We run a chain of large shops and want a wheeled reception robot with a screen for a face, to greet visitors, answer questions and point them to goods.
Our own staff run the machines, and we pay for the repairs.

1. We will take 1,000 a year, at a price aim of €6,000 each.
2. Size with arms down: at most 650 mm wide, 520 mm deep and 1,450 mm high. The screen's centre is 950 to 1,250 mm above the floor. It turns on the spot in an 800 mm aisle.
3. Mass: at most 40 kg, a lift for two people.
4. It runs 8 hours on a charge at an average draw of 60 W.
5. It uses our installed docks. Their two sprung contacts lie on the centre line, 142 and 164 mm above the floor, reach out 50 mm with 20 mm of travel, and give 4 A at 29.4 V.
6. It drives at 0.4 m/s or more, crosses 5 mm sills and climbs 1:12 ramps. It stands still on them without power.
7. It works among children. It stops within 150 mm for a person or a stair edge. A 60 N push at 1.1 m height must not overturn it. One control within reach stops all motion, even if the computer has hung.
8. The head turns 50° each way and lifts 15°. Two arms rise 50° forward, each with 0.2 kg in the hand, and survive a 20 N sideways tug there.
9. Indoors, 10 to 35 °C, shop dust, wiped with a damp cloth.
10. It wears our waistcoat, bow tie and badge. The waistcoat comes off for washing.
11. Shop staff change the battery within 10 minutes with hand tools, the robot standing. The screen is changed without removing the head. A dead robot can be rolled away.
12. The maker has machining, sheet-metal, welding, printing and assembly shops. Its suppliers offer castings, forgings, extrusions, mouldings in plastic and rubber, springs, textiles, electronics and catalogue drives.

**Design reasoning**

**What the shop floor asks**

I plan on 32.6 kg (320 N), with the centre of mass about 410 mm up and near the middle. Both are estimates until the first robot is weighed. The hard cases are a push at the head, a sill under the castors, a stop in front of a child and a tug on a hand.

**Standing and rolling**

1. *Four swivel castors on unsprung plates carry the robot, and two driven wheels are sprung down between them.* Two driven wheels and one castor would be cheaper. But on the same track and length, that triangle's edge passes only about 87 mm from the centre of mass, so 320 × 87 / 1100 = 25 N overturns it. Six rigid contacts would leave a tyre hanging on uneven floor.

2. *Each drive is a trailing arm, its pivot 73 mm ahead of the axle and 58 mm up.* The spring gives 39 N at 54 mm, and the drive's own 2.8 kg hangs at 73 mm. Together they put about 55 N on the tyre. Driving forward presses the tyre down: 55 / (1 − 0.7 × 58/73) = 124 N, so the pair pulls 2 × 0.7 × 124 = 174 N. The front castors carry about 149 N, and a 5 mm sill asks 0.75 of that, 112 N. The price is weaker braking and reversing: 2 × 0.7 × 55 / (1 + 0.7 × 58/73) = 49 N.

3. *60 W brushless motors with 50:1 gearheads turn 150 mm wheels.* 3,000 rpm becomes one turn a second, 0.47 m/s, of which the controller allows 0.42. The sill needs 112 × 0.075 / 2 = 4.2 N·m a wheel, against 7 rated. Spring brakes of 0.2 N·m hold 10 N·m at each wheel. A 1:12 ramp needs 1 N·m. A twist-lock knob at the back lifts both brakes through a cable, for rolling a dead robot.

4. *The base is drawn about 460 mm deep.* It sweeps a circle of about 700 mm, which leaves 50 mm each side in the aisle. Stretched by 30 mm at each end, to 520 mm, it would halve that margin and still overturn at about 42 N, so depth alone is no cure.

5. *The battery is 25.2 V, 24 Ah, low down ahead of the motors.* The docks' 29.4 V suits seven lithium cells in series. 20 Ah would last 504 Wh / 60 W = 8.4 h when new, but only 6.7 h with cells worn to 80%. 24 Ah lasts 605 / 60 = 10.1 h, and 8.06 h when worn. It makes the pack 228 mm long, which still slides out sideways.

**A skeleton under the clothes**

6. *Four 20 × 20 mm aluminium profile posts join the deck to the top plate, short columns join the deck to the chassis below, and the covers carry only light things such as trim, clothes and sensors.* A load-bearing shell would mean stripping the robot to replace a scratched cover. A welded frame needs a jig and straightening, which the price aim argues against. A 60 N push puts 60 × 0.916 = 55 N·m on the posts' feet, or 196 N at each post.

7. *Covers are injection-moulded ABS, 3 mm on base and torso and 2.5 mm elsewhere.* Thermoformed sheet has cheaper tools, but its bosses and lapped seams would be added by hand 1,000 times a year. Base, torso and neck split into front and rear along the sides, so one pull forms most of each half.

**Arms that visitors will grab**

8. *Each arm is rigid, with one shoulder motor.* Elbows would add motors and cables for no stated need. At 60° forward, 0.6 kg of arm centred 0.18 m down needs 0.9 N·m, and the leaflet at 0.48 m needs 0.95. The 20:1 stepper gives 2.5. A clutch slips at 3 N·m, which the gearhead bears, so a push of about 6 N at the hand moves the arm without harm. I fit no hard stop, since it would carry a visitor's push past the clutch.

9. *A 5 mm aluminium spar spreads the hand's load into the moulded arm.* A 20 N tug sideways at 0.5 m is 10 N·m. That is 59 MPa in the 12 mm steel shaft, and about 530 N on each 6001 bearing, whose centres are 19 mm apart. C45 yields above 300 MPa, and a 6001 bears about 2,300 N at rest.

**A head that stays where it is put**

10. *Pan: a stepper drives a hollow spindle by a 4:1 belt.* A motor on the axis would block the cables. Bringing 4.5 kg of head and neck to 60°/s in a quarter of a second takes about 4.5 × 0.1² × 4.2 = 0.19 N·m, against 1.1 rated. Pins stop it at 65°, so no slip ring is needed.

11. *Tilt: two springs carry the nose-heavy head.* Each pulls about 29 N at 26 mm, together 1.5 N·m, close to the head's moment. A servo alone would hold that all day and drop the head when power fails. With the springs, a small servo held to 2.5 N·m is enough.

12. *Cables pass through the 16 mm spindle bore, behind the right side cover and in through a hollow tilt stub of 14 mm bore.* Their plugs go through one at a time. No cable enters an arm.

**Stopping**

13. *A latching button between the shoulder blades, 774 mm up, has two opening contacts. Each drops one of two relays in series with the drives.* No software is involved. Two sensors under the front edge watch for feet and missing floor. With 80 ms of delay, 0.42 m/s takes 34 + 58 = 92 mm to stop.

**Making**

- Chassis, trailing arms and rails: laser-cut steel, bent where needed. Deck, top plate and castor plates: aluminium. Most sheets thinner than their screws get clinch nuts.
- Spacers, housings and cups: turned aluminium. Shafts and pivot pins: turned C45 steel.
- Pivot posts: sawn 30 mm square aluminium, with reamed bores.
- Dark windows of face, chest and base: moulded polycarbonate. The panes over the range sensors pass infrared.
- Waistcoat: cut and sewn stretch twill, closed by hook-and-loop tabs under the arms.
- Bought: motors, wheels, castors, bearings, belt, servo, battery, display, computer and sensors.

**Assembly**

1. Build both drives, and bolt their posts and the battery cage to the chassis. Add castors, skirt and skids.
2. Fit the deck with its posts, then boards, drivers and rear panel.
3. Hang rails, chest plate and back plate on dowels, then screw them.
4. Build shoulders and pan bearings on the top plate, and bolt it on.
5. Build head and neck on the bench with their cables threaded, lower them in and fit the belt.
6. Push in the arms, close fronts then rears, dress the robot and slide in the battery.

**Each need, checked**

- Size: met as drawn. About 560 wide, 460 deep, 1,298 high, with the screen's centre at 1,101 mm. It turns within about 700 mm.
- Mass: met on the 32.6 kg estimate. To be weighed, because ballast will fill it up to 40 kg.
- 8 hours: 10.1 worked for a new battery and 8.06 for cells worn to 80%, to be tested. That leaves under 1% for the cold, so a worn pack is to be tested at 10 °C.
- Docks: met. The contacts are pressed in by about 10 mm.
- Speed: met, 0.42 m/s, and only with 400 mm of free floor ahead. Nearer to anything it creeps.
- Ramp: met on the slope. It needs 27 N, or 33 N at 40 kg, and has 49 N of grip at a friction of 0.7. The crest, where the wheels lift the castors, is to be tested.
- Sill: the pull is enough going forward, also at 40 kg, where the front castors carry about 189 N and the sill asks 142 of the 174 N. To be tested, because the wheels rise only 1.9 mm on their springs before they lift the robot. In reverse, 49 N will not climb it. It reverses only to dock, so I must ask whether any dock has a sill before it; if so, that sill needs a 1:12 wedge, because stronger wheel springs would make the robot easier to overturn.
- Stopping: 92 mm worked on the flat, 107 at a friction of 0.5, to be tested. Ballasted to 40 kg, it would take 38 + 112 = 150 mm at that friction from the motors' full 0.47 m/s, so the controller holds it to 0.42 m/s: 34 + 90 = 124 mm. Down a 1:12 ramp even that speed takes about 160 mm at 32.6 kg and a friction of 0.7, and about 550 mm at 40 kg and 0.5, so there the controller holds it to 0.15 m/s: 12 + 66 = 78 mm at 40 kg and a friction of 0.5. The shop's map marks such ramps, backed by a tilt sensor on the motion board. On a ramp that the map lacks, it is too fast until that sensor answers and the wheels have slowed it, which can take another 450 mm at 40 kg and a friction of 0.5. That misses the 150 mm, so the controller must also keep to 0.15 m/s on any floor it hasn't yet driven and found level. This rule is still to be written and tested.
- **60 N push: missed.** Backward, (320 × 146 − 110 × 63) / 1100 = 36 N overturns it. Forward, about 18 N already rocks it 2° on its wheel springs. Another 7.4 kg low in the base would add about 10 N. The base must take that ballast, up to the 40 kg limit, and its castors and wheels must move outward until every tipping edge lies more than 60 × 1100 / 392 = 168 mm from the centre of mass, and the rear one, with the wheels' springs pushing up 83 mm behind that centre, (60 × 1100 − 110 × 83) / (392 − 110) = 202 mm. With the present 172 mm of base beyond those edges it would be 542 mm deep, so castors with a shorter trail must bring it under 520; what the springs ask at the front and sides, and the turn in the aisle, are to be worked out.
- One stop control: met for wheels and head, missed for a raised arm. It can still sink afterwards, because the shoulders have no brake. Each arm motor needs a spring brake of more than 1.85 / 20 = 0.09 N·m. Only 12 mm are free behind it, so the shoulders must move outward, for which the 650 mm of width leaves 45 mm a side.
- Head and arms: movements met, with 60° of pan each way, 20° of lift and 60° at the shoulders. Shaft and bearings bear the tug, but the screw bosses in the moulded arm are still to be worked out for it. The hand's hold in the wrist under a 20 N tug, and its hold on a leaflet, are to be tested.
- Indoor use: to be tested. Side seams are lapped, but the fan and vents have no dust filter, and must get one. The heat inside at 35 °C is then to be worked out. The crown's vents and the microphone holes face up, and need a cover against drips from the damp cloth. It is not for wet places.
- Uniform: met for wearing all three, and the waistcoat lifts off. The badge is glued to it, and needs a clip or magnet instead, to stay out of the wash.
- Battery: two door screws and two lid screws. The 10 minutes are to be tested.
- Screen: met. Four screws free the face window and four more the display, which comes off forward.
- Rolling a dead robot: the knob frees both brakes. The push that turns the gearheads is to be tested.
- Price: not costed. Parts, tools and assembly hours at 1,000 a year must be added up against the €6,000 before release. Rigid arms, steppers, the sprung head and the screwed frame serve it.

**Too easily toppled among children**

The wider, heavier base and the arm brakes are not yet in the model that follows. Both hold up its release: arm brakes added after the ballast would take the robot past 40 kg.

design.py (build123d, millimetres) builds the pieces and their assembly, and ends with product, the parts list, where each made piece names the folder of its shop programs. Its other words: bodies: what moves as one, the first standing still; joins: how the copies of a body hold; joints: a tree, each at 0 in the pose drawn; holds_by: the pair that keeps a setting, or hand, or load; stops: copies that meet at the end of a range; couples: gears, screws, belts and cables; rolls: how it runs on the floor; springs: their two ends; cables: drawn only; order: each copy with the way it comes from, and how far; show: about six seconds of the product at work; along: threaded on before the wire is fixed; yearly: how many are made in a year; spec: the ratings, loads, sizes and flows of such a product; drives: what moves each axis; tools: tool points with their payload. Part 1 of 5:

FILE: design.py
import math
from functools import cache

from build123d import *


# ---------------------------------------------------------------- axes
WHEEL_D, TRACK, AXLE_Y = 150, 310, 85  # the centre of mass stands between this axle and the two front castors
SHOULDER_X, SHOULDER_Z = 216, 840
TILT_Y, TILT_Z = -18, 1108
ARM_BACK, ARM_FORWARD, PAN_RANGE, TILT_DOWN, TILT_UP = 15, 60, 60, 10, 20

# ---------------------------------------------------------------- skin
BODY_WALL, WALL, DRAFT, EDGE_DRAFT = 3, 2.5, 1.5, 0.75
SEAM, BOND, PAST = 0.2, 0.05, 3  # half a seam's gap, a bond line, a half body's run past its parting
LAP, LAP_RIB, LAP_RIB_T, LAP_RIB_PITCH = 3, 6, 1.2, 76  # a rear half's tongue lies between the front half's lip and its ribs
# Base and torso: height, half width; front depth, fullness, taper, hollow, drop; rear depth, fullness
BODY_ROWS = [
    (0, 223, 229, 14, 0.25, 16, 0, 230, 2.7),
    (120, 220, 227, 14, 0.24, 20, 0, 228, 2.7),
    (200, 216, 223, 13, 0.23, 27, 0, 222, 2.8),
    (260, 209, 215, 10, 0.19, 36, 0, 211, 2.8),
    (305, 197, 198, 8, 0.14, 35, 0, 194, 2.9),
    (350, 180, 167, 6, 0.09, 21, 0, 167, 3),
    (400, 162, 145, 4.6, 0.06, 5, 0, 144, 3.1),
    (460, 153, 138, 3.9, 0.05, 0, 0, 136, 3.2),
    (560, 166, 140, 3.7, 0.04, 0, 0, 137, 3.2),
    (660, 183, 144, 3.6, 0.03, 0, 0, 140, 3.2),
    (760, 203, 148, 3.6, 0.02, 0, 0.02, 144, 3.1),
    (830, 211, 148, 3.6, 0.01, 0, 0.08, 146, 3),
    (880, 210, 146, 3.1, 0, 0, 0.18, 145, 2.8),
    (904, 197, 144, 2.6, 0, 0, 0.26, 143, 2.5),
    (922, 167, 141, 2.2, 0, 0, 0.32, 141, 2.2),
    (938, 144, 139, 2, 0, 0, 0.35, 139, 2),
    (960, 138, 137, 2, 0, 0, 0.35, 137, 2),
    (1030, 136, 135, 2, 0, 0, 0.35, 135, 2),
]
HEM_Z, WAIST_Z, COLLAR_Z, COLLAR_FALL, COLLAR_RISE = 46, 476, 944, 22, 13
BASE_SPAN, TORSO_SPAN, VEST_SPAN = (HEM_Z, WAIST_Z), (WAIST_Z, 980), (340, 950)
SKIRT_STEPS = [(22, 22), (34, 6), (53, 3.6)]  # height, inset from the base
BUMPER_Z, BUMPER_HIGH, BUMPER_PROUD, BUMPER_END, BUMPER_WAY = 38.5, 8, 4, -90, 4
PORT_Z, PORT_D, PORT_SEAT = 280, 20, -157
SLOT_OUTLINE = [(-163, 84, 4), (-131, 96, 6), (-129, 182, 5), (-141, 194, 10), (-137, 238, 40), (-104, 268, 3), (-122, 280, 3), (-153, 246, 60), (-161, 196, 200)]  # y, z
SLOT_OPENING = (-153, -138, 100, 138)  # y from, to, z from, to
SIDE_WINDOW, SIDE_OPENING = (10, 54, 268, 286), (16, 48, 272, 282)
PANE, GLAZING = 1.5, 2  # the panes are of a smoked grade that passes infrared
WINDOW_SENSOR, SENSOR_EYES, SENSOR_EYE_D, GASKET_T = (24, 8, 7), 4.8, 3.2, 1  # the gasket's web parts emitter and receiver right up to the pane
DOOR_FRONT, DOOR_TOP, DOOR_CORNER, DOOR_FIX = -118, 218, 12, [(-195, -54, 203), (-180, -104, 64)]  # the battery's door in the right side, and its screws' seats
STRIP_W, STRIP_TOP, STRIP_FOOT, STRIP_RISE, BEZEL_W, BEZEL_RISE = 36, 781, 354, 8, 46, 3
STRIP_EYES, STRIP_EYE_D, WAIST_EYE_Z = (762, 740, 718), 15, 455
CHEST_WINDOW = (-11, 11, 706, 772)
# Waistcoat: the left front seen from the front, and the hem and armhole seen from the side
CLOTH, PAD_TURN, PAD_RISE = 1.5, 35, 12  # stretch twill; each sewn panel is pressed on a pad from this direction
PRINCESS_TURN, PRINCESS_SEAM, SEAM_ALLOWANCE, HEM_ALLOWANCE = 55, (0.8, 0.3), 10, 20  # each panel is two flat-cut gores, sewn from hem to shoulder
VEST_FRONT = [(24, 392, 4), (70, 371, 60), (125, 354, 100), (168, 339, 4), (260, 339), (260, 960), (149, 960), (146, 936, 30), (106, 862, 200), (64, 780, 200), (33, 716, 60), (24, 640, 100)]
VEST_HEM = [(-260, 330), (-135, 330), (-90, 356, 60), (0, 366, 200), (260, 366), (260, 938), (-260, 938)]
ARMHOLE_D = 84
BOW_Y, BOW_Z, BOW_HALF, BOW_HIGH, BOW_KNOT = -147.7, 841, 78, 44, 13
BUTTON_D, BUTTON_X, BUTTON_TOP, BUTTON_PITCH, BUTTONHOLE = 15, 42, 615, 64, (24, 2.4)
VEST_TAB, VEST_TABS = (40, 20, 2), (530, 720)
BADGE, BADGE_AT, BADGE_TURN = (90, 57), (139, -137.4, 794), 19
# Arm, from the shoulder: height, middle y, half depth, parting x, inner and outer thickness, inner and outer fullness
ARM_ROWS = [
    (-440, -72, 29, 17, 23, 23, 2.2, 2.2),
    (-410, -60, 32, 19, 26, 26, 2.2, 2.2),
    (-350, -29, 43, 24, 31, 31, 2.2, 2.2),
    (-280, 4, 52, 28, 35, 35, 2.2, 2.2),
    (-200, 19, 52, 25, 31, 36, 2.3, 2.2),
    (-120, 16, 53, 21, 22, 41, 2.6, 2.2),
    (-60, 6, 57, 18, 18, 45, 4, 2.2),
    (-10, 0, 58, 17, 17, 45, 5, 2.3),
    (20, 0, 53, 16, 16, 38, 5, 2.3),
    (41, 0, 41, 14, 14, 25, 4.5, 2.2),
    (53, 0, 26, 12, 10, 13, 3.5, 2.2),
    (58, 0, 12, 11, 5, 5, 2.5, 2.2),
]
WRIST_Z, ARM_GATE_Y = -412, 70.5
# Hand, from the shoulder: the curl (height, x), then rows of (height, middle y, half depth, half thickness)
HAND_CURL = [(-545, -1), (-525, 9), (-500, 16), (-470, 20), (-440, 20), (-412, 19), (-370, 22)]
PALM_ROWS = [(-502, -101, 30, 5), (-494, -99, 40, 11), (-478, -94, 43, 16), (-455, -83, 39, 20), (-432, -71, 33, 23), (WRIST_Z - 2 * SEAM, -61, 31, 25)]
PLUG_ROWS = [(WRIST_Z - 4, -62, 26, 20), (-380, -45, 31, 23)]
FINGER_TIPS = [(-142, -533), (-124, -542), (-103, -540), (-82, -528)]  # y, z
FINGER_ROOTS, FINGER_R = [-121, -104, -86, -68], 8.5
THUMB_ROOT, THUMB_TIP, THUMB_R = (-84, -438), (-153, -484), 10
# Neck
NECK_FOOT, NECK_TOP = 883, 1008
NECK_PROFILE = [(131, 870), (126, 991, 5), (120, 994, 3.5), (119, NECK_TOP + 0.5, 6), (0, NECK_TOP + 0.5)]  # radius, z
NECK_RAMP = [(-150, 965), (-80, 967, 12), (-50, 1015)]  # room for the chin: y, z
GUIDE_Z, GUIDE_TOP, GUIDE_FOOT, GUIDE_HIGH, GUIDE_RIM = 931, 70, 54, 50, 7
# Head, from the tilt axis: y, half width, bottom, top, fullness, narrowing toward the chin
HEAD_ROWS = [
    (-151, 50, -48, 30, 3, 0),
    (-149, 84, -78, 58, 3.6, 0.02),
    (-145.5, 113, -99, 79, 4.4, 0.03),
    (-140, 130, -110, 91, 5, 0.04),
    (-130, 139, -116, 100, 5.4, 0.04),
    (-110, 142, -119, 108, 5.6, 0.04),
    (-70, 143.5, -121, 114, 6, 0.04),
    (0, 145, -124, 118, 6.4, 0.04),
    (90, 147, -127, 121, 6.6, 0.04),
]
SKULL_ROWS = [  # the back of the head
    (-110, 88.5, -86, 106, 7, 0),
    (0, 86, -83, 103, 7, 0),
    (30, 85, -76, 99, 6, 0),
    (56, 80, -59, 90, 5, 0),
    (74, 69, -36, 76, 4, 0),
    (83, 50, -14, 56, 3, 0),
    (86, 26, 4, 38, 2.5, 0),
]
NAPE = [(-96, -140), (-82, 34, 50), (-48, 76, 60), (42, 106, 6), (44, 140)]  # the head's rear edge: y, z
FACE_HALF, FACE_FOOT_HALF, FACE_FOOT, FACE_CORNER, BROW_Z = 121, 112, -98, 46, 94
CAMERA_Z, CAMERA_EYE_D, CAMERA_FIELD, CAMERA_SUNK = 80, 11, 24, 0.6
POD_HALF, POD_FRONT, POD_BACK, POD_FOOT, POD_TOP, POD_CORNER, POD_EDGE, POD_DRAFT = 99, -130, 22, 90, 190, 30, 17, 6
LENS_Z, LENS_RING_D, LENS_D, POD_PORT, POD_PORT_D = 147, 58, 40, (77, 115), 7
EAR_D, EAR_IN, EAR_OUT, EAR_EDGE, STEM_HALF, STEM_OUT, STEM_FOOT = 122, 89, 135, 18, 31, 107, -134
EAR_SEAM, STEM_SEAM, SEAM_SUNK = 112, -71, 0.6
EAR_LIP, EAR_LIP_T, CAP_SPIGOT, CAP_SPIGOT_T, CAP_BARB, CAP_BARB_Z = 56.6, 2, 5, 1.4, 0.5, (37, 43)  # the ear's cap snaps behind a lip of this radius
CROWN_VENT, CROWN_VENT_Y, CROWN_VENT_PITCH, CROWN_VENTS = (100, 116, 3), -48, 18, 4  # x from, to, width
WING_SEAM, WING_CREASE, WING_STEP = [(-112, 107), (-30, 72)], [(-72, 91), (48, 110)], 0.5  # steps in the rim's cheeks: y, z

# Fixings of the covers
BOSS_D, PILOT_D, WELL_D, WELL_BORE, WELL_FLOOR, RIB_T, BOSS_DRAFT = 7, 2.8, 13, 9, 2.5, 1.5, 0.55
POST, POST_X, POST_Y, RAIL_T = 20, 70, 95, 2
RAIL_Y, DECK_Y, YOKE_Y, FRAME_Y, FRAME_T, FRAME_TOP = POST_Y + POST / 2 + RAIL_T, 176, 96, -116, 2, 94
DECK_FRONT_Y, DECK_FRONT_FIX, DECK_REAR_FIX = 192, (130, 224), (107, 224)
BASE_FIX, TORSO_FIX, CHEST_FIX = (100, 455), (100, 497), (150, 800)
BASE_REAR_FIX, TORSO_REAR_FIX, BACK_FIX = (88, BASE_FIX[1]), (88, TORSO_FIX[1]), (134, CHEST_FIX[1])  # inside the driver's way to the front screws
BASE_SPIGOT, TORSO_SPIGOT, SPIGOT_D, SPIGOT_L = (40, BASE_FIX[1]), (40, TORSO_FIX[1]), 9, 6
NECK_FRONT_FIX, NECK_REAR_FIX = (52, 940), (22, 940)
RIM_FIX, WINDOW_FIX, NAPE_FIX = [(126, 48), (120, -54)], [(100, 70), (82, -86)], [(110, 45), (106, -44)]
CROWN_FIX, POD_FIX, TOWER_Z = [(42, -88), (42, -14)], [(66, -92), (66, -16)], 166
POINTER_FIX, POINTER_FOOT, MIC_FIX, MIC_Y, MIC_Z, MIC_RING = (32, -72), 128, 20, -50, 178, 28
HATCH_Y, HATCH, HATCH_FIX, HATCH_BOSS = 46, (-68, 68, -39, 64), [(45, 74), (45, -46)], 11
CROWN_WAY = (0, -30, 16)  # x, y, diameter
EAR_FIX, EAR_POST, YOKE_X, YOKE_T = (14, -122), (15, -80), 94, 3
ARM_FIX = [(28, -52, -393), (42, -8, -305), (42, 18, -190), (44, 10, -80), (34, 40, -8), (34, -40, -8)]  # seat x, y, z
HUB_X, HUB_PITCH, COLLAR_D, STUB_COLLAR = 15, 27, 16, 21
SPAR_T, SPAR_EDGE, SPAR_ROWS = 5, 9, [(30, 0, 17), (-55, 6, 22), (-142, 17, 18)]  # each pair of screws: z, middle y, half their pitch
SPEAKER_X, SPEAKER_Z = 116, 742
PANEL_T, PANEL_BAY = 2.5, (-70, 70, 128, 292)

# ---------------------------------------------------------------- frame and drives
CHASSIS_Z, CHASSIS_T, DECK_Z, DECK_T, TOP_Z, TOP_T = 25, 3, 180, 4, 872, 4
FLOOR, DECK_TOP, TOP = CHASSIS_Z + CHASSIS_T, DECK_Z + DECK_T, TOP_Z + TOP_T
AXLE_Z, WHEEL_W, WHEEL_SHAFT = WHEEL_D / 2, 34, 12
MOTOR_X, MOTOR_SIDE, MOTOR_RISE, MOTOR_PITCH, MOTOR_PILOT, MOTOR_BRACKET_T = 127, 80, 13, 66, 34, 4
# Four rigid castors carry the robot; each drive hangs on a trailing arm, whose spring keeps 55 N on its tyre, and whose pull adds to that
PIVOT_X, PIVOT_Y, PIVOT_Z, PIVOT_POST, PIVOT_POST_PITCH, PIVOT_D, PIVOT_PCD = 105, 12, 58, 30, 17, 16, 30
PIVOT_BUSH = (18, 12, 24, 1)  # ISO 3547: outside, length, flange, its thickness
DROOP, BUMP, SWING_STOP, SWING_DOWEL, SWING_SLOT = 6, 1.5, 36, (8, 30), 8.6  # degrees down and up; the stop's distance from the pivot
WHEEL_SPRING, WHEEL_SPRING_Z, SPRING_POCKET = (1.4, 14, 12, 61), 112, (15, 22)  # wire, outside, coils, free length
LEVER_X, LEVER_L, LEVER_SWING, RELEASE_TRAVEL, RELEASE_STEM, RELEASE_L = 22, 54, 7.5, 14, 30, 46  # the brakes' hand levers, and the knob whose Bowden cable draws them together
CASTOR_H, CASTOR_D, CASTOR_TRAIL, CASTOR_SWING, CASTOR_PLATE_T = 70, 50, 22, 50, 8
CASTOR_TOP, FRONT_CASTOR, REAR_CASTOR = CASTOR_H + CASTOR_PLATE_T, (126, -162), (51, 170)
FRONT_FEET, FRONT_HANGERS, REAR_FEET, REAR_HANGERS = [(0, -110), (60, -135), (-60, -135)], [(135, -122), (90, -152)], [(110, 148), (-110, 148)], [(85, 146)]
SPACER, SPACER_D, SKID_PAIRS, SKID_H = (160, -10), 16, [(52, -160), (160, -80), (112, 125)], 9  # the skids hold the skirt, and take over from a castor that drops off an edge
BATTERY, BATTERY_Y, BATTERY_Z, BATTERY_PLAY, BATTERY_SOCKET, SOCKET_Z = (228, 70, 112), -58, 60, 2, (18, 10, 12), 150
PAD, PAD_Z, PAD_T, PAD_SQUEEZE = (58, 44), 88, 10, 3
CAGE_T, CAGE_LIP, CAGE_FOOT, CAGE_FIX_X, CAGE_PITCH, LID_T, LID_LIP, LID_FOOT, LID_SCREW_Z = 2, 36, 143, 134, 44, 3, 20, 42, 48
CLIFF_SIDE, CLIFF_REAR = (178, SPACER[1]), (116, 168)
TOE_AT, TOE_TURN, TOE_SENSOR = (40, -190), 20, (28, 10, 8)  # the front pair watch for feet across the whole front, and see the floor 120 to 210 ahead of the castors
CLIFF_DROP, CLIFF_TILT, CLIFF_SEAT = 35, 70, 13
SENSOR_PITCH, SENSOR_HALF, SENSOR_FOOT, SENSOR_LEAD = 20, 16, (-15, 7), 3
SIDE_TIES, REAR_TIES = (84, 146), (112, 146)  # heights at which the cliff sensors' leads are tied to a spacer
TIED_LEAD = (SPACER_D + SENSOR_LEAD) / 2 + 0.1
DRIVER_AT, DRIVER_PITCH = (122, -52), 88
DECK_WAY_D, FRONT_WAY, REAR_WAY, MOTOR_WAY, CORNER_WAY, BATTERY_WAY = 26, (0, -114), (0, 112), (104, 66), (103, 146), (-108, -122)
PANEL_FIX, CONTACT_Z, CONTACT_PITCH, CONTACT_T = [(87, 202), (87, 228)], (142, 164), 50, 8
CARRIER, CARRIER_FIX, CARRIER_T = (-62, 62, 132, 174), (55, 153), 2.5
TERMINAL_X, TERMINAL_WAY = 37, 11  # a screw of its own clamps each cable's ring lug straight on its bar, with no plastic between
BEACON_AT, SWITCH_AT, SOCKET_AT, FAN_AT, SONAR_AT, RELEASE_AT = (18, 266), (-46, 268), (-46, 226), (44, 222), (0, 212), (46, 268)
STOP_Y, STOP_Z, STOP_SEAT, STOP_FIX, STOP_WAY, STOP_BLOCK = 138, 774, 24, 35, 42, (38, 21)
STOP_HOLE, STOP_NOTCH = 22.3, (3.2, 24.1)  # IEC 60947-5-1: the key notch's width, and the size over hole and notch
RAIL_FIX, CHEST_PLATE_FIX, BACK_PLATE_FIX = [(POST_X, WAIST_Z)], [(POST_X, 704), (POST_X, 796)], [(POST_X, 606), (POST_X, 796)]
DOWEL_D, DOWEL_L, DOWEL_HOLE, POST_DOWELS = 5, 20, 5.2, (WAIST_Z + 24, 770)  # rails and plates hang on these
SPEAKER_PITCH, DEPTH_FIX, AMPLIFIER_Z, AMPLIFIER_PITCH = 42, (712, 768), 614, 52
SHOULDER_LEGS, SHOULDER_T, SHOULDER_FIX = (115, 181), 5, [(136, -20), (136, 20), (160, -20), (160, 20)]
HOUSING_X, HOUSING_L, HOUSING_PCD, GEAR_PCD, ANGLE_PITCH, ANGLE_X, RING = 176, 27, 46, 28, 16, 158.5, (34, 28, 5)
PAN_FOOT, PAN_L, PAN_PCD, SPINDLE_TOP, SPINDLE_PCD, SPINDLE_BORE = 846, 35, 61, 911, 40, 16
BELT_PITCH, BELT_TEETH, MOTOR_TEETH, SPINDLE_TEETH, PAN_MOTOR_Y, PULLEY_FOOT = 3, 100, 16, 64, 86.95, 796  # HTD 3M
PAN_MOTOR_Z, PAN_BRACKET_T, PAN_BRACKET_HALF, BELT_TAKE_UP = 820, 3, 36, 6
PAN_STOP, STOP_RADIUS, STOP_D, STOP_L, STOP_SLEEVE = PAN_RANGE + 5, 70, 12, 26, (16, 14)
PAN_ANGLE_Y, PAN_ANGLE_WAY, NEMA_PITCH = -27, (0, -62), 31  # NEMA 17
STUB_PCD, CHEEK_X, CUP_PCD, SERVO_X, SERVO_HOLES = 30, 78, 44, 49.5, [(y, z) for y in (-54, 21) for z in (-8.9, 8.9)]
SERVO_CASE, SERVO_OFFSET, SERVO_LID, SERVO_COLLAR, SERVO_COLLAR_D, SERVO_BRACKET_T, SERVO_FLOAT, KEY_WAY = (66, 30), -16.5, 15, 17, 18, 4, 0.5, 6.5
SERVO_FOOT, SCANNER_Z, SCANNER_PITCH = [(28, -20), (28, 20)], 934, 24
HEAD_SPRING, HEAD_SPRING_TENSION, HEAD_SPRING_X = (1.3, 10.5, 32, 57), 6, 105  # wire, outside, coils, free length inside the hooks; initial tension in N: one in each ear, together they carry the head's nose at every angle
HEAD_ANCHOR, YOKE_ANCHOR, ANCHOR_D, ANCHOR_NECK = (32, 27), (17, -45), 8, 4  # y, z from the tilt axis
TILT_STOP, HORN_FACE, HORN_NOTCH, HORN_KNEE, HORN_ROOT = TILT_UP + 2, (34, 50), -18, -22, -44  # the yoke's horns stop a head that is pushed up: their face from, to, and three z
DISPLAY_Z, DISPLAY_FIX, CAMERA_PITCH, CONVERTER_AT, CONVERTER_PITCH = -7, [(60, 64), (60, -78)], 22, (40, 44), 42
COMPUTER_AT, COMPUTER_BOARD, COMPUTER_PITCH, COMPUTER_OFFSET = (-18, 8), (56, 85), (49, 58), -10  # Raspberry Pi format, M2.5; its ports look up
DISPLAY_WAY = (0, -58, 16)  # x, z, diameter
# Circuit boards: size, pitch of the four holes, and the places of the keyed plugs
VOLTS, BOARD_T, BOARD_CORNER, BOARD_HOLE, BOARD_LIFT, BOARD_Y, JOINT_BOARD_Z = 25.2, 1.6, 3, 3.2, 8, 43, 700
DECK_BOARD, DECK_BOARD_PITCH, DECK_BOARD_MIDDLE = (168, 80), (158, 56), 35
JOINT_BOARD, JOINT_BOARD_PITCH, LIGHT_BOARD, LIGHT_BOARD_FIX = (104, 120), (94, 110), (86, 50), (37, 9)
POWER_PLUGS = {"battery": (-62, -31), "switch": (-22, -31), "right driver": (77, -18), "left driver": (77, -8), "loom": (77, 10), "socket": (48, 33), "dock": (34, 33), "stop": (16, 33),
               "left brake": (-14, 33), "right brake": (-26, 33), "fan": (-44, 33), "motion": (-77, 0)}
MOTION_PLUGS = {"power": (-30, 33), "rear sonar": (12, 33), "right beacon": (26, 33), "left beacon": (40, 33), "release": (-52, 33), "bumper": (-28, -33), "front sonar": (14, -33), "waist": (-14, -33),
                **{f"{side} {name}": (way * x, y) for side, way in (("left", 1), ("right", -1))
                   for name, (x, y) in {"front cliff": (46, -33), "slot": (62, -33), "driver": (77, -14), "side": (77, 1), "side cliff": (77, 15), "rear cliff": (62, 33)}.items()}}
JOINT_PLUGS = {"left arm": (30, 53), "pan": (0, 53), "right arm": (-30, 53), "left angle": (46, 16), "pan angle": (46, 2), "right angle": (-46, 16), "neck": (-46, 0), "servo": (-46, -18),
               "amplifier": (-46, -36), "head": (-18, -53), "loom": (20, -53)}
LIGHT_PLUGS = {"loom": (-35, -10), "scanner": (35, -10)}

# ---------------------------------------------------------------- bodies and outlines
def slope(degrees):
    return math.tan(math.radians(degrees))


def blend(rows, step):
    """Rows at even steps, on curves that pass through the given ones and never overshoot them."""
    gaps = [math.hypot(b[0] - a[0], max(abs(v - u) for u, v in zip(a[1:], b[1:]))) for a, b in zip(rows, rows[1:])]
    rates = [[(v - u) / h for u, v in zip(a, b)] for a, b, h in zip(rows, rows[1:], gaps)]
    slopes = [rates[0], *([2 * p * q / (p + q) if p * q > 0 else 0 for p, q in zip(a, b)] for a, b in zip(rates, rates[1:])), rates[-1]]
    out, count = [], round(sum(gaps) / step)
    for i in range(count + 1):
        s, k = i * sum(gaps) / count, 0
        while k < len(gaps) - 1 and s > gaps[k]:
            s, k = s - gaps[k], k + 1
        t, h = s / gaps[k], gaps[k]
        out.append([(1 + 2 * t) * (1 - t) ** 2 * a + t * (1 - t) ** 2 * h * p + t * t * (3 - 2 * t) * b + t * t * (t - 1) * h * q
                    for a, b, p, q in zip(rows[k], rows[k + 1], slopes[k], slopes[k + 1])])
    return out


def arch(fullness, count):
    """Half a unit superellipse from (1, 0) over (0, 1) to (-1, 0), with its points crowded at the corners."""
    crowd, quarter = 0.8 * (1 - 2 / fullness), []
    for k in range(count + 1):
        s = 2 * k / count - 1
        turn = math.pi / 4 * (1 + s - crowd * math.sin(math.pi * s) / math.pi)
        c, n = abs(math.cos(turn)), abs(math.sin(turn))
        reach = (c ** fullness + n ** fullness) ** (-1 / fullness)
        quarter.append((c * reach, n * reach))
    return quarter + [(-u, v) for u, v in quarter[-2::-1]]


def inward(rings, inset, closed=False):
    """The rings moved into the body, square to its surface; inset is a size, or a rule that gives it from place and normal."""
    count, last, moved = len(rings[0]), len(rings) - 1, []
    middle = rings[last // 2]
    centre = sum(middle, Vector()) / count
    sense = (middle[2] - middle[0]).cross(rings[last // 2 + 1][1] - middle[1]).dot(middle[1] - centre)
    for i, ring in enumerate(rings):
        moved.append([])
        for j, point in enumerate(ring):
            across = ring[(j + 1) % count] - ring[j - 1] if closed else ring[min(j + 1, count - 1)] - ring[max(j - 1, 0)]
            normal = across.cross(rings[min(i + 1, last)][j] - rings[max(i - 1, 0)][j]).normalized() * math.copysign(1, sense)
            moved[-1].append(point - normal * (inset(point, normal) if callable(inset) else inset))
    return moved


def lofted(rings, inset=0, closed=False):
    """A smooth solid through rings of points; open rings are shut by a straight line."""
    moved = inward(rings, inset, closed)
    for end in (0, -1):
        ring = rings[end]
        square = (ring[len(ring) // 3] - ring[0]).cross(ring[2 * len(ring) // 3] - ring[0]).normalized()
        level = sum(p.dot(square) for p in moved[end]) / len(ring)
        moved[end] = [p + square * (level - p.dot(square)) for p in moved[end]]
    wires = []
    for ring in moved:
        curve = Edge.make_spline(ring, periodic=closed, parameters=list(range(len(ring) + closed)))
        wires.append(Wire([curve] if closed else [curve, Edge.make_line(ring[-1], ring[0])]))
    return Solid.make_loft(wires)


def body_ring(row, side, past=PAST):
    """One section of the front (side -1) or the rear (side 1) of base and torso."""
    z, half, front, full, taper, hollow, drop, rear, rear_full = row
    if side > 0:
        front, full, taper, hollow, drop = rear, rear_full, 0, 0, 0
    ring = []
    for u, v in arch(full, 12):
        depth = (front + past) * v - past - hollow * v * math.cos(math.pi / 2 * u) ** 2
        ring.append(Vector(u * (half * (1 - taper * v * v) - slope(DRAFT) * front * v), side * depth, z - drop * depth))
    return ring


@cache
def body_rings(side):
    return [body_ring(row, side) for row in blend(BODY_ROWS, 18)]


@cache
def body(side, inset, low, high):
    """The front or rear half of base and torso, inset from the skin, from below low to above high."""
    return lofted([ring for ring in body_rings(side) if low - 30 < ring[0].Z < high + 30], inset)


@cache
def arm_body(side, inset):
    """The inner (side -1) or outer (side 1) half of the left arm."""
    rings, lean = [], slope(DRAFT)
    for z, middle, half, parting, inner, outer, inner_full, outer_full in blend(ARM_ROWS, 11):
        thick, full = (outer, outer_full) if side > 0 else (inner, inner_full)
        rings.append([Vector(parting + side * ((thick + PAST) * v - PAST), middle + u * (half - lean * thick * v), z) for u, v in arch(full, 8)])
    return lofted(rings, inset)


def cup(rows, inset):
    """A body along Y through rows (y, half width, bottom, top, fullness, narrowing toward the bottom)."""
    rings = []
    for y, half, low, high, full, narrow in blend(rows, 13):
        top = arch(full, 8)
        ring = [(-u, -v) for u, v in top[8:]] + top[1:] + [(-u, -v) for u, v in top[1:8]]
        rings.append([Vector(half * u * (1 - narrow * (1 - v)), y, (low + high) / 2 + v * (high - low) / 2) for u, v in ring])
    return lofted(rings, inset, closed=True)


@cache
def head_body(inset):
    return cup(HEAD_ROWS, inset)


@cache
def skull_body(inset):
    return cup(SKULL_ROWS, inset)


def block(x, y, z):
    """A box between two values on each axis."""
    (x0, x1), (y0, y1), (z0, z1) = sorted(x), sorted(y), sorted(z)
    return Solid.make_box(x1 - x0, y1 - y0, z1 - z0, Plane((x0, y0, z0)))


def prism(points, axis, start, end):
    """A prism along "x", "y" or "z" through corners (u, v) or rounded corners (u, v, radius) on the other two axes, in their order."""
    at = {"x": lambda u, v: Vector(start, u, v), "y": lambda u, v: Vector(u, start, v), "z": lambda u, v: Vector(u, v, start)}[axis]
    return Solid.extrude(Face(outline([(at(*p[:2]), p[2] if len(p) > 2 else 0) for p in points])), {"x": Vector(1, 0, 0), "y": Vector(0, 1, 0), "z": Vector(0, 0, 1)}[axis] * (end - start))


def rounded(point, back, on, radius):
    """The start, middle and end of the arc that rounds a corner between two directions."""
    half = math.acos(back.dot(on)) / 2
    return point + back * (radius / math.tan(half)), point + (back + on).normalized() * (radius / math.sin(half) - radius), point + on * (radius / math.tan(half))


def outline(corners):
    """A closed wire through (point, radius) corners."""
    bends = []
    for k, (point, radius) in enumerate(corners):
        back, on = (corners[k - 1][0] - point).normalized(), (corners[(k + 1) % len(corners)][0] - point).normalized()
        bends.append(rounded(point, back, on, radius) if radius else (point, point, point))
    edges = []
    for k, (first, middle, last) in enumerate(bends):
        if corners[k][1]:
            edges.append(Edge.make_three_point_arc(first, middle, last))
        if (bends[(k + 1) % len(bends)][0] - last).length > 1e-6:
            edges.append(Edge.make_line(last, bends[(k + 1) % len(bends)][0]))
    return Wire(edges)


def rod(at, way, profile):
    """A body of revolution from at along way, through (diameter, distance) corners."""
    plane = Plane(at, z_dir=way)
    corners = [(0, profile[0][1]), *profile, (0, profile[-1][1])]
    face = Face(Wire.make_polygon([plane.from_local_coords((d / 2, 0, s)) for d, s in corners]))
    return Solid.revolve(face, 360, Axis(at, way))


def mirrored(points):
    """An outline that is symmetric about its first axis' zero, from its right half."""
    return [*points, *[(-p[0], *p[1:]) for p in points[::-1]]]


def both(points):
    """Places on both sides of the middle."""
    return [(side * p[0], *p[1:]) for p in points for side in (1, -1)]


def oblong(u0, u1, v0, v1, radius=0):
    return [(u0, v0, radius), (u1, v0, radius), (u1, v1, radius), (u0, v1, radius)]

def shifted(points, by):
    """An open line of corners moved to its left; rounded corners keep their centres."""
    ways = [Vector(b[0] - a[0], b[1] - a[1]).normalized() for a, b in zip(points, points[1:])]
    out = []
    for point, a, b in zip(points, [ways[0], *ways], [*ways, ways[-1]]):
        mitre = (a + b) / (1 + a.dot(b))
        radius = point[2] - math.copysign(1, a.cross(b).Z) * by if len(point) > 2 and point[2] else 0
        out.append((point[0] - mitre.Y * by, point[1] + mitre.X * by, radius))
    return out


def funnel(first, last, axis, start, end):
    """A drafted prism from one outline to another."""
    at = {"x": lambda u, v, w: Vector(w, u, v), "y": lambda u, v, w: Vector(u, w, v), "z": lambda u, v, w: Vector(u, v, w)}[axis]
    return Solid.make_loft([outline([(at(*p[:2], w), p[2] if len(p) > 2 else 0) for p in points]) for points, w in ((first, start), (last, end))], ruled=True)


def peg(at, way, d, length, start=0):
    """A drafted cylinder that grows along way."""
    return rod(at, way, [(d, start), (d + 2 * (length - start) * slope(BOSS_DRAFT), length)])


def bore(at, way, d, length, start=-1):
    return rod(at, way, [(d, start), (d, length)])


def bosses(places, way, length=50):
    """Screw bosses, from their tips into the wall, cored all the way."""
    return [peg(at, way, BOSS_D, length).cut(pilot(at, way, length + 1)) for at in places]


def pilot(at, way, depth):
    return rod(at, way, [(PILOT_D, -1), (PILOT_D - 2 * depth * slope(BOSS_DRAFT), depth)])


def rib(at, toward, length):
    """Ties a boss that grows to the front to the wall beside it."""
    def section(thick, y):
        plane = Plane((at[0], y, at[2]), x_dir=toward, z_dir=(0, -1, 0))
        return Wire.make_polygon([plane.from_local_coords(corner[:2]) for corner in oblong(PILOT_D, 30, -thick / 2, thick / 2)])
    return Solid.make_loft([section(RIB_T, at[1] - SEAM), section(RIB_T + 2 * length * slope(BOSS_DRAFT), at[1] - length)], ruled=True)


def spigots(places, way, length=50):
    """Hollow pins with a lead-in, that place a cover before its screws go in."""
    grow = 2 * length * slope(BOSS_DRAFT)
    return [rod(at, way, [(SPIGOT_D - 1.5, 0), (SPIGOT_D, 2), (SPIGOT_D + grow, length)]).cut(rod(at, way, [(SPIGOT_D - 3.5, -1), (SPIGOT_D - 3.5 - grow, length + 1)])) for at in places]


def wells(places, way, skin=0, length=80):
    """Screw wells, from their seats out through the wall; skin is taken off all round."""
    return [peg(at, way, WELL_D - 2 * skin, length, skin) for at in places]


def well_bores(places, way, hole, length=82):
    return [rod(at, way, [(hole, -1), (hole, WELL_FLOOR), (WELL_BORE, WELL_FLOOR), (WELL_BORE + 2 * length * slope(BOSS_DRAFT), length)]) for at in places]


def at_y(points, y):
    return [(x, y, z) for x, z in both(points)]


def at_z(points, z):
    return [(x, y, z) for x, y in both(points)]


# ---------------------------------------------------------------- base and torso covers
FRONT, REAR, UP, DOWN, LEFT, RIGHT = (0, -1, 0), (0, 1, 0), (0, 0, 1), (0, 0, -1), (1, 0, 0), (-1, 0, 0)
WAIST_GAP = 2.1  # half the gap at the sides; the edges' draft closes it in front
BASE_BOSSES = at_y([DECK_FRONT_FIX], -DECK_FRONT_Y) + at_y([BASE_FIX], -RAIL_Y)
BASE_WELLS = at_y([DECK_REAR_FIX], DECK_Y) + at_y([BASE_REAR_FIX], RAIL_Y)
TORSO_BOSSES = at_y([TORSO_FIX, CHEST_FIX], -RAIL_Y)
TORSO_WELLS = at_y([TORSO_REAR_FIX, BACK_FIX], RAIL_Y)


def band(side, low, low_rise, high, high_rise, reach=260):
    """What lies on one side of the seam between two edges that rise by so many degrees away from it."""
    return prism([(side * SEAM, low), (side * reach, low + reach * slope(low_rise)), (side * reach, high + reach * slope(high_rise)), (side * SEAM, high)], "x", -reach, reach)


def seam_line(low, high):
    """The left side seam of base and torso between two heights, as points (x, z)."""
    return [(ring[0].X - PAST * slope(DRAFT), ring[0].Z) for ring in body_rings(1) if low < ring[0].Z < high]


BASE_SEAM, TORSO_SEAM = seam_line(HEM_Z + 2, WAIST_Z - 4), seam_line(WAIST_Z + 4, SHOULDER_Z - COLLAR_D)


def seam_strips(line, *sections):
    """A strip along each side seam, through sections (y, outer depth, inner depth, run past the line's ends)."""
    wires = []
    for y, *depths, past in sections:
        ends = [Vector(*line[a]) + (Vector(*line[a]) - Vector(*line[b])).normalized() * past for a, b in ((0, 1), (-1, -2))]
        outer, inner = [Edge.make_spline([Vector(x, y, z) for x, z, _ in shifted([tuple(ends[0]), *line[1:-1], tuple(ends[1])], depth)]) for depth in depths]
        wires.append(Wire([outer, Edge.make_line(outer @ 1, inner @ 1), inner, Edge.make_line(inner @ 0, outer @ 0)]))
    left = Solid.make_loft(wires, ruled=True)
    return [left, left.mirror(Plane.YZ)]


def tongues(line, wall):
    return seam_strips(line, (1, wall / 2 - 0.05, wall - 0.1, 0.2), (-LAP, wall / 2 + 0.1, wall - 0.2, 0))


def rebates(line, wall):
    return seam_strips(line, (1, wall / 2 - 0.2, wall + 2, 1.2), (-LAP - 2 * SEAM, wall / 2, wall + 2, 1))


def lap_ribs(line, length=120):
    """Level ribs that stiffen a front half's edge and back the tongue."""
    def section(x, z, y):
        grow = -y * slope(BOSS_DRAFT)
        return oblong(x - math.copysign(BODY_WALL + LAP_RIB + grow, x), x + math.copysign(5, x), z - LAP_RIB_T / 2 - grow, z + LAP_RIB_T / 2 + grow)
    places = [min(line, key=lambda p: abs(p[1] - z)) for z in range(round(line[1][1]), round(line[-1][1]), LAP_RIB_PITCH)]
    return [funnel(section(x, z, 2 * PAST), section(x, z, -length), "y", 2 * PAST, -length) for x, z in both(places)]


def front_hollows(span, line, *kept):
    """The inside of a front half, and the grooves that take the rear half's tongues."""
    ribs, backs = lap_ribs(line), seam_strips(line, (2, BODY_WALL + 0.8, 2 * BODY_WALL, 0), (-LAP - 1, BODY_WALL - 0.3, 2 * BODY_WALL, 0))
    grooves = [rebate.cut(*[web & back for web in ribs[k::2]]) for k, (rebate, back) in enumerate(zip(rebates(line, BODY_WALL), backs))]
    return [body(-1, BODY_WALL, *span).cut(*kept, *ribs), *grooves]


def side_openings(side):
    """Openings for the range sensors, formed by slides."""
    opening = SLOT_OPENING if side < 0 else SIDE_OPENING
    return [prism(oblong(*opening, 3), "x", way * 178, way * 300) for way in (1, -1)]


def panel_bay(grow):
    x0, x1, z0, z1 = PANEL_BAY
    return funnel(oblong(x0 - grow, x1 + grow, z0 - grow, z1 + grow, 12 + grow), oblong(x0 - grow - 3, x1 + grow + 3, z0 - grow - 3, z1 + grow + 3, 15 + grow),
                  "y", DECK_Y + PANEL_T + 0.5 + (WALL - grow) * (1 if grow else -1), 270)


def shaft_notch():
    return bore((0, 0, SHOULDER_Z), LEFT, COLLAR_D + 6, 260, -260)


def chest_openings():
    """The depth camera's window and the speakers' slots, under strip and waistcoat"""
    slots = [oblong(x - 14, x + 14, z - 2, z + 2, 2) for x, z in both([(SPEAKER_X - 12, SPEAKER_Z + 10 * k) for k in range(-2, 3)])]
    return [prism(corners, "y", -160, -120) for corners in (oblong(*CHEST_WINDOW, 8), *slots)]


def door_outline(grow):
    """The door's place in the right side: it is open to the hem and to the side seam."""
    front, top = DOOR_FRONT - grow, DOOR_TOP + grow
    return prism([(front, 0), (front, top, DOOR_CORNER + grow), (10, top + (10 - front) * slope(EDGE_DRAFT)), (10, 0)], "x", -170, -260)


def base_front_blank():
    with BuildPart() as part:
        add(body(-1, 0, *BASE_SPAN) & band(-1, HEM_Z, -EDGE_DRAFT, WAIST_Z - WAIST_GAP, EDGE_DRAFT))
        for hollow in front_hollows(BASE_SPAN, BASE_SEAM, *bosses(BASE_BOSSES, FRONT), *spigots(at_y([BASE_SPIGOT], SPIGOT_L - RAIL_Y), FRONT), peg((0, PORT_SEAT, PORT_Z), FRONT, PORT_D + 4, 40)):
            add(hollow, mode=Mode.SUBTRACT)
        add([rod((0, PORT_SEAT, PORT_Z), FRONT, [(PORT_D + 0.4, -1), (PORT_D - 0.3, 30)]), bore((0, -120, WAIST_EYE_Z), FRONT, STRIP_EYE_D + 3, 60)], mode=Mode.SUBTRACT)
        add(door_outline(SEAM), mode=Mode.SUBTRACT)
    return part.part


def make_base_front():
    with BuildPart() as part:
        add(base_front_blank())
        add(side_openings(-1), mode=Mode.SUBTRACT)
    return part.part


def make_battery_door():
    """Its rear edge laps over the tongue of the base's rear half"""
    with BuildPart() as part:
        add(body(-1, 0, *BASE_SPAN) & (door_outline(-SEAM) & band(-1, HEM_Z, -EDGE_DRAFT, WAIST_Z, 0)))
        add(body(-1, BODY_WALL, *BASE_SPAN).cut(*wells(DOOR_FIX, RIGHT)), mode=Mode.SUBTRACT)
        add([*well_bores(DOOR_FIX, RIGHT, 4.5), rebates(BASE_SEAM, BODY_WALL)[1]], mode=Mode.SUBTRACT)
    return part.part


def base_rear_blank():
    with BuildPart() as part:
        add(body(1, 0, *BASE_SPAN) & band(1, HEM_Z, -EDGE_DRAFT, WAIST_Z - WAIST_GAP, EDGE_DRAFT))
        add(body(1, BODY_WALL, *BASE_SPAN).cut(*wells(BASE_WELLS, REAR), panel_bay(WALL)), mode=Mode.SUBTRACT)
        add([*well_bores(BASE_WELLS, REAR, 4.5), panel_bay(0)], mode=Mode.SUBTRACT)
        add(tongues(BASE_SEAM, BODY_WALL))
    return part.part


def make_base_rear():
    with BuildPart() as part:
        add(base_rear_blank())
        add(side_openings(1), mode=Mode.SUBTRACT)
    return part.part


def torso_hollows():
    return front_hollows(TORSO_SPAN, TORSO_SEAM, *bosses(TORSO_BOSSES, FRONT), *spigots(at_y([TORSO_SPIGOT], SPIGOT_L - RAIL_Y), FRONT))


def make_torso_front():
    with BuildPart() as part:
        add(body(-1, 0, *TORSO_SPAN) & band(-1, WAIST_Z + WAIST_GAP, -EDGE_DRAFT, COLLAR_Z, -COLLAR_FALL))
        for hollow in torso_hollows():
            add(hollow, mode=Mode.SUBTRACT)
        add([shaft_notch(), *chest_openings()], mode=Mode.SUBTRACT)
    return part.part


def make_torso_rear():
    with BuildPart() as part:
        add(body(1, 0, *TORSO_SPAN) & band(1, WAIST_Z + WAIST_GAP, -EDGE_DRAFT, COLLAR_Z, COLLAR_RISE))
        add(body(1, BODY_WALL, *TORSO_SPAN).cut(*wells(TORSO_WELLS, REAR)), mode=Mode.SUBTRACT)
        add([*well_bores(TORSO_WELLS, REAR, 4.5), shaft_notch(), bore((0, STOP_Y, STOP_Z), REAR, STOP_WAY, 20)], mode=Mode.SUBTRACT)
        add(tongues(TORSO_SEAM, BODY_WALL))
    return part.part


def hem(inset, z):
    """The base's outline at its hem, inset, at a height."""
    row = list(min(blend(BODY_ROWS, 18), key=lambda r: abs(r[0] - HEM_Z)))
    row[0], row[1], row[2], row[7] = z, row[1] - inset, row[2] - inset, row[7] - inset
    ring = body_ring(row, 1, 0)[:-1] + body_ring(row, -1, 0)[:0:-1]
    return Wire([Edge.make_spline(ring, periodic=True, parameters=list(range(len(ring) + 1)))])


def skirt_body(skin):
    (floor, a), (knee, b), (top, c) = SKIRT_STEPS
    return Solid.make_loft([hem(a + 0.35 * skin, floor + skin), hem(b + 1.05 * skin, knee + 0.45 * skin), hem(c + skin, top + skin)], ruled=True)


TOES = {side: Pos(way * TOE_AT[0], TOE_AT[1], CASTOR_TOP) * Rot(0, 0, way * TOE_TURN - 90) for side, way in (("left", 1), ("right", -1))}  # x is the way that the sensor looks
SKIDS, PIVOT_FIX = both(SKID_PAIRS), both([(PIVOT_X, PIVOT_Y + k * PIVOT_POST_PITCH / 2) for k in (-1, 1)])
CHASSIS_FIX, DECK_FIX = both([SPACER]) + PIVOT_FIX + FRONT_FEET + REAR_FEET, both([SPACER, *FRONT_HANGERS, *REAR_HANGERS]) + PIVOT_FIX
WHEEL_ARCH = (WHEEL_W + 8, 140, AXLE_Y + 1)  # width, length, middle
BUMPER_LEAD = (0, -205.6, BUMPER_Z)


def lid_notch(grow=0):
    """In the skirt's rim behind the door, for the battery's lid and the key to its screws"""
    half = BATTERY[1] / 2 + 3 + grow
    return Pos(0, BATTERY_Y, 0) * prism(mirrored([(half, LID_FOOT + 2 - grow, 3), (half + 3, BATTERY_Z)]), "x", -260, -150)


def skirt_blank():
    with BuildPart() as part:
        add(skirt_body(0))
        add(skirt_body(BODY_WALL), mode=Mode.SUBTRACT)
        with BuildSketch(Plane.XY.offset(SKIRT_STEPS[0][0] - 1)):
            with Locations(*both([(TRACK / 2, WHEEL_ARCH[2])])):
                RectangleRounded(*WHEEL_ARCH[:2], 12)
            with Locations(*both([FRONT_CASTOR])):
                Circle(CASTOR_SWING)
            with Locations((0, REAR_CASTOR[1])):
                SlotCenterToCenter(2 * REAR_CASTOR[0], 2 * CASTOR_SWING - 2)
            with Locations(*CHASSIS_FIX, *CAGE_FIX):
                Circle(6)
            for at, turn in ((CLIFF_REAR, 0), (CLIFF_SIDE, 90)):
                with Locations(*both([at])):
                    SlotCenterToCenter(SENSOR_PITCH - 4, 12, rotation=turn)
            with Locations(*SKIDS):
                Circle(2.8)
        extrude(amount=SKIRT_STEPS[1][0] - SKIRT_STEPS[0][0] + BODY_WALL, taper=1, mode=Mode.SUBTRACT)
        window = funnel(oblong(-12, 30, -19, 19, 3), oblong(-11.7, 30, -18.7, 18.7, 3), "z", SKIRT_STEPS[0][0] - 1 - CASTOR_TOP, SKIRT_STEPS[1][0] - 0.5 - CASTOR_TOP)
        add([toe * window for toe in TOES.values()], mode=Mode.SUBTRACT)  # under the contact edge
        add(lid_notch(), mode=Mode.SUBTRACT)
    return part.part


def make_skirt():
    with BuildPart() as part:
        add(skirt_blank())
        add(bore(BUMPER_LEAD, REAR, BUMPER_WAY, 5), mode=Mode.SUBTRACT)
    return part.part


def make_bumper():
    """A rubber switching strip, as it lies round the skirt's front, ahead of the hem."""
    low, high = BUMPER_Z - BUMPER_HIGH / 2, BUMPER_Z + BUMPER_HIGH / 2
    with BuildPart() as part:
        add(Solid.make_loft([hem(0, low), hem(-BUMPER_PROUD, BUMPER_Z), hem(-1, high)]) & block((-260, 260), (-260, BUMPER_END), (0, HEM_Z)))
        add(skirt_body(-BOND), mode=Mode.SUBTRACT)
    return part.part


def pane(side, points, way):
    """A dark window that is bonded on the base's side."""
    with BuildPart() as part:
        add(body(side, -BOND - PANE, *BASE_SPAN) & prism(points, "x", 150, 260))
        add(body(side, -BOND, *BASE_SPAN), mode=Mode.SUBTRACT)
        if way < 0:
            mirror(about=Plane.YZ, mode=Mode.REPLACE)
    return part.part


def make_slot_window_left():
    return pane(-1, SLOT_OUTLINE, 1)


def make_slot_window_right():
    return pane(-1, SLOT_OUTLINE, -1)


def make_side_window_left():
    return pane(1, oblong(*SIDE_WINDOW, 3), 1)


def make_side_window_right():
    return pane(1, oblong(*SIDE_WINDOW, 3), -1)


def strip_body(upper, width, rise, skin=0, edge=0, past=0):
    """A round-ended bar that stands on the front, from the waist seam up or down."""
    way, end = (1, STRIP_TOP) if upper else (-1, STRIP_FOOT)
    lean, half = (2 if upper else 3), width / 2 - skin
    length = abs(end - WAIST_Z) + (width - STRIP_W) / 2 - skin
    top = Plane((0, -137.5 - rise + skin, WAIST_Z), x_dir=(way, 0, 0), z_dir=(0, -1, -way * slope(lean)))
    with BuildPart() as part:
        with BuildSketch(top):
            with BuildLine():
                Polyline((half, length - half), (half, 2 * SEAM + skin - past), (-half, 2 * SEAM + skin - past), (-half, length - half))
                ThreePointArc((-half, length - half), (0, length), (half, length - half))
            make_face()
        extrude(amount=-16, taper=-4)
        if edge:
            fillet(part.faces().sort_by(Axis.Y)[0].edges(), edge - skin)
    return part.part


def strip(upper, eyes):
    with BuildPart() as part:
        add(strip_body(upper, STRIP_W - 1, STRIP_RISE, 0, 3.5))
        add([strip_body(upper, STRIP_W - 1, STRIP_RISE, 2, 3.5), *[bore((0, -130, z), FRONT, STRIP_EYE_D, 40) for z in eyes]], mode=Mode.SUBTRACT)
        add(body(-1, -BOND, *(TORSO_SPAN if upper else BASE_SPAN)), mode=Mode.SUBTRACT)
    return part.part


def make_chest_strip():
    return strip(True, STRIP_EYES)

def make_waist_strip():
    return strip(False, [WAIST_EYE_Z])


def make_strip_bezel():
    with BuildPart() as part:
        add(strip_body(True, BEZEL_W - 1, BEZEL_RISE, 0, 1.5, -2))
        add(strip_body(True, STRIP_W - 0.4, STRIP_RISE, past=8), mode=Mode.SUBTRACT)
        add(body(-1, -BOND, *TORSO_SPAN), mode=Mode.SUBTRACT)
    return part.part


# ---------------------------------------------------------------- clothes
def panel(side, grow=0):
    """The face of the body that the left front (side -1) or left back (side 1) of the waistcoat covers."""
    front, sides = [shifted([line[-1], *line, line[0]], -grow)[1:-1] for line in (VEST_FRONT, VEST_HEM)]
    seen = prism(front, "y", -240, 1.3 * grow - SEAM) if side < 0 else block((SEAM - grow, 280), (SEAM - 1.3 * grow, 240), (300, 990))  # the back
    openings = bore((0, 0, SHOULDER_Z), LEFT, ARMHOLE_D - 2.4 * grow, 290), bore((0, 100, STOP_Z), REAR, STOP_WAY + 8 - 2 * grow, 100)
    covered = body(side, -BOND, *VEST_SPAN) & (seen & prism(sides, "x", -10, 270)).cut(*openings)
    return covered.faces().filter_by(GeomType.BSPLINE).sort_by(SortBy.AREA)[-1]


def panel_way(side):
    return (Rot(0, 0, -side * PAD_TURN) * Rot(side * PAD_RISE, 0, 0) * Pos(0, side, 0)).position


@cache
def cloth(side):
    with BuildPart() as part:
        extrude(panel(side), amount=8 * CLOTH, dir=panel_way(side))
        add(body(side, -BOND - CLOTH, *VEST_SPAN), mode=Mode.INTERSECT)
        wide, deep = PRINCESS_SEAM
        seam = block((-wide / 2, wide / 2), (side * 100, side * 300), VEST_SPAN).rotate(Axis.Z, -side * PRINCESS_TURN)
        add(seam.cut(body(side, deep - BOND - CLOTH, *VEST_SPAN)), mode=Mode.SUBTRACT)
    return part.part


BUTTONS = [BUTTON_TOP - k * BUTTON_PITCH for k in range(4)]


def buttonholes(size=BUTTONHOLE):
    """Slits, whose edges are stitched over."""
    slits = [Plane((BUTTON_X, -141, z), z_dir=panel_way(-1), x_dir=Vector(UP).cross(panel_way(-1))) * SlotOverall(*size, mode=Mode.PRIVATE).face() for z in BUTTONS]
    return [Solid.extrude(slit.moved(Pos(panel_way(-1) * 15)), panel_way(-1) * -75) for slit in slits]


def make_waistcoat_front_left():
    slits = buttonholes()
    with BuildPart() as part:
        add(cloth(-1))
        add(slits, mode=Mode.SUBTRACT)
    return part.part


def make_waistcoat_front_right():
    return other_side(cloth(-1))


def make_waistcoat_back_left():
    return cloth(1)


def make_waistcoat_back_right():
    return other_side(cloth(1))


def make_bow_tie():
    """Two pointed wings, the knot and the band, with the middle of the knot's back at the origin; the band ends at the waistcoat's edge"""
    wing = [(5, 9, 5, -10), (16, 13, 7, -10), (58, BOW_HIGH, 7, -9), (72, 22, 5, -8), (BOW_HALF, 8, 2, -7)]  # x, half height, half thickness, y
    with BuildPart() as part:
        for x, high, thick, y in wing:
            with BuildSketch(Plane.YZ.offset(x)):
                with Locations((y, 0)):
                    Ellipse(thick, high)
        loft(ruled=True)
        add(prism([(0, -4), (70, -5.5), (104, 0), (104, 1.5), (70, -4), (0, -2.5)], "z", -10, 10).rotate(Axis.Y, -9))
        mirror(about=Plane.YZ)
        add(prism(oblong(-18, 0, -BOW_KNOT, BOW_KNOT, 6), "x", -9, 9))
    return part.part


def make_button():
    with BuildPart() as part:
        add(rod((0, 0, 0), UP, [(BUTTON_D - 2, 0), (BUTTON_D, 1), (BUTTON_D, 2.2), (BUTTON_D - 1.5, 3), (BUTTON_D - 4, 2.2)]))
        with BuildSketch():
            with PolarLocations(2.4, 4, 45):
                Circle(0.8)
        extrude(amount=3, mode=Mode.SUBTRACT)
    return part.part


def make_waistcoat_tab():
    with BuildPart() as part:
        with BuildSketch():
            RectangleRounded(*VEST_TAB[:2], 3)
        extrude(amount=VEST_TAB[2])
    return part.part


def make_badge():
    with BuildPart() as part:
        with BuildSketch():
            RectangleRounded(BADGE[0], BADGE[1], 2)
        extrude(amount=GLAZING)
    return part.part


# ---------------------------------------------------------------- arms
SPAR_FIX = [(y + way * half, z) for z, y, half in SPAR_ROWS for way in (1, -1)]
SPAR_BOSSES = [(HUB_X, y, z) for y, z in SPAR_FIX]


def spar_ribs(length=30):
    """A rib through each pair of the spar's bosses, from flank to flank"""
    top, grow = HUB_X - 3, RIB_T / 2 + length * slope(BOSS_DRAFT)
    webs = [prism([(top, z - RIB_T / 2), (top, z + RIB_T / 2), (top - length, z + grow), (top - length, z - grow)], "y", -90, 90) for z, _, _ in SPAR_ROWS]
    return [web.cut(*[bore(at, RIGHT, BOSS_D - 2, 40) for at in SPAR_BOSSES]) for web in webs]


def arm_side(side, gap, foot=WRIST_Z):
    """What lies on one side of the arm's parting, above the wrist."""
    rows = [(r[0], r[3]) for r in ARM_ROWS]
    line = [Vector(x + side * gap, -160, z) for z, x in blend([(-520, rows[0][1]), *rows, (140, rows[-1][1])], 20)]
    far = [Vector(side * 140, -160, line[-1].Z), Vector(side * 140, -160, line[0].Z)]
    half = Solid.extrude(Face(Wire([Edge.make_spline(line), Edge.make_line(line[-1], far[0]), Edge.make_line(*far), Edge.make_line(far[1], line[0])])), (0, 320, 0))
    middle = ARM_ROWS[1][3]
    above = [(middle - side * 60, foot - 60 * slope(EDGE_DRAFT)), (middle + side * 90, foot + 90 * slope(EDGE_DRAFT)), (middle + side * 90, 130), (middle - side * 60, 130)]
    return half & prism(above, "y", -150, ARM_GATE_Y) if foot else half  # the rear edge has a flat for the gate


@cache
def make_arm_inner_left():
    with BuildPart() as part:
        add(arm_body(-1, 0) & arm_side(-1, SEAM / 2))
        add(arm_body(-1, WALL).cut(*bosses(SPAR_BOSSES, RIGHT), *spar_ribs()), mode=Mode.SUBTRACT)
        add([well.cut(arm_waste()) for well in wells(ARM_FIX, RIGHT)])
        add([*well_bores(ARM_FIX, RIGHT, 3.9), bore((8, 0, 0), RIGHT, COLLAR_D + 1, 12)], mode=Mode.SUBTRACT)
    return part.part


@cache
def arm_waste():
    """What lies outside the middle of the inner half's wall."""
    return (block((-90, 10 + HUB_X), (-140, 140), (-420, 50)) & arm_side(-1, 1, 0)).cut(arm_body(-1, WALL / 2))


@cache
def make_arm_outer_left():
    with BuildPart() as part:
        add(arm_body(1, 0) & arm_side(1, SEAM / 2))
        add(arm_body(1, WALL).cut(*bosses(ARM_FIX, LEFT)), mode=Mode.SUBTRACT)
    return part.part


def curl(z):
    """The x of the hand's middle at a height."""
    line = blend(HAND_CURL, 1)
    return next(a[1] + (b[1] - a[1]) * (z - a[0]) / (b[0] - a[0]) for a, b in zip(line, line[1:]) if z <= b[0])


def fleshed(rows):
    """A solid through level ellipses (height, middle y, half depth, half thickness) that follow the hand's curl."""
    turns = [2 * math.pi * k / 12 for k in range(12)]
    return Solid.make_loft([Wire([Edge.make_spline([Vector(curl(z) + thick * math.cos(t), y + half * math.sin(t), z) for t in turns], periodic=True, parameters=list(range(13)))]) for z, y, half, thick in rows])


def digit(root, tip, radius):
    """A finger from its root (y, z) to its round tip."""
    drop = root[1] - tip[1]
    wide = math.hypot(tip[0] - root[0], drop) / drop
    shape = [(0, 0.35), (1.5, 0.6), (4, 0.8), (9, 0.92), (drop * 0.4, 0.97), (drop * 0.7, 1), (drop, 1.02)]
    return fleshed([(tip[1] + up, tip[0] + (root[0] - tip[0]) * up / drop, radius * full * wide, radius * full) for up, full in shape])


@cache
def make_hand_left():
    with BuildPart() as part:
        add(fleshed(PALM_ROWS))
        for root, tip in zip(FINGER_ROOTS, FINGER_TIPS):
            add(digit((root, -478), tip, FINGER_R - 0.5))
        add(digit(THUMB_ROOT, THUMB_TIP, THUMB_R - 2))
        add(fleshed(PLUG_ROWS))
        add(bore(ARM_FIX[0], LEFT, WELL_D + 1, 40, -50), mode=Mode.SUBTRACT)
    return part.part


def other_side(piece):
    with BuildPart() as part:
        add(piece)
        mirror(about=Plane.YZ, mode=Mode.REPLACE)
    return part.part


def make_arm_inner_right():
    return other_side(make_arm_inner_left())


def make_arm_outer_right():
    return other_side(make_arm_outer_left())


def make_hand_right():
    return other_side(make_hand_left())


# ---------------------------------------------------------------- neck
NECK_BOSSES, NECK_WELLS = at_y([NECK_FRONT_FIX], -YOKE_Y), at_y([NECK_REAR_FIX], YOKE_Y)
NECK_SEAM = [tuple(a + share * (b - a) for a, b in zip(*NECK_PROFILE[:2])) for share in (0.15, 0.9)]
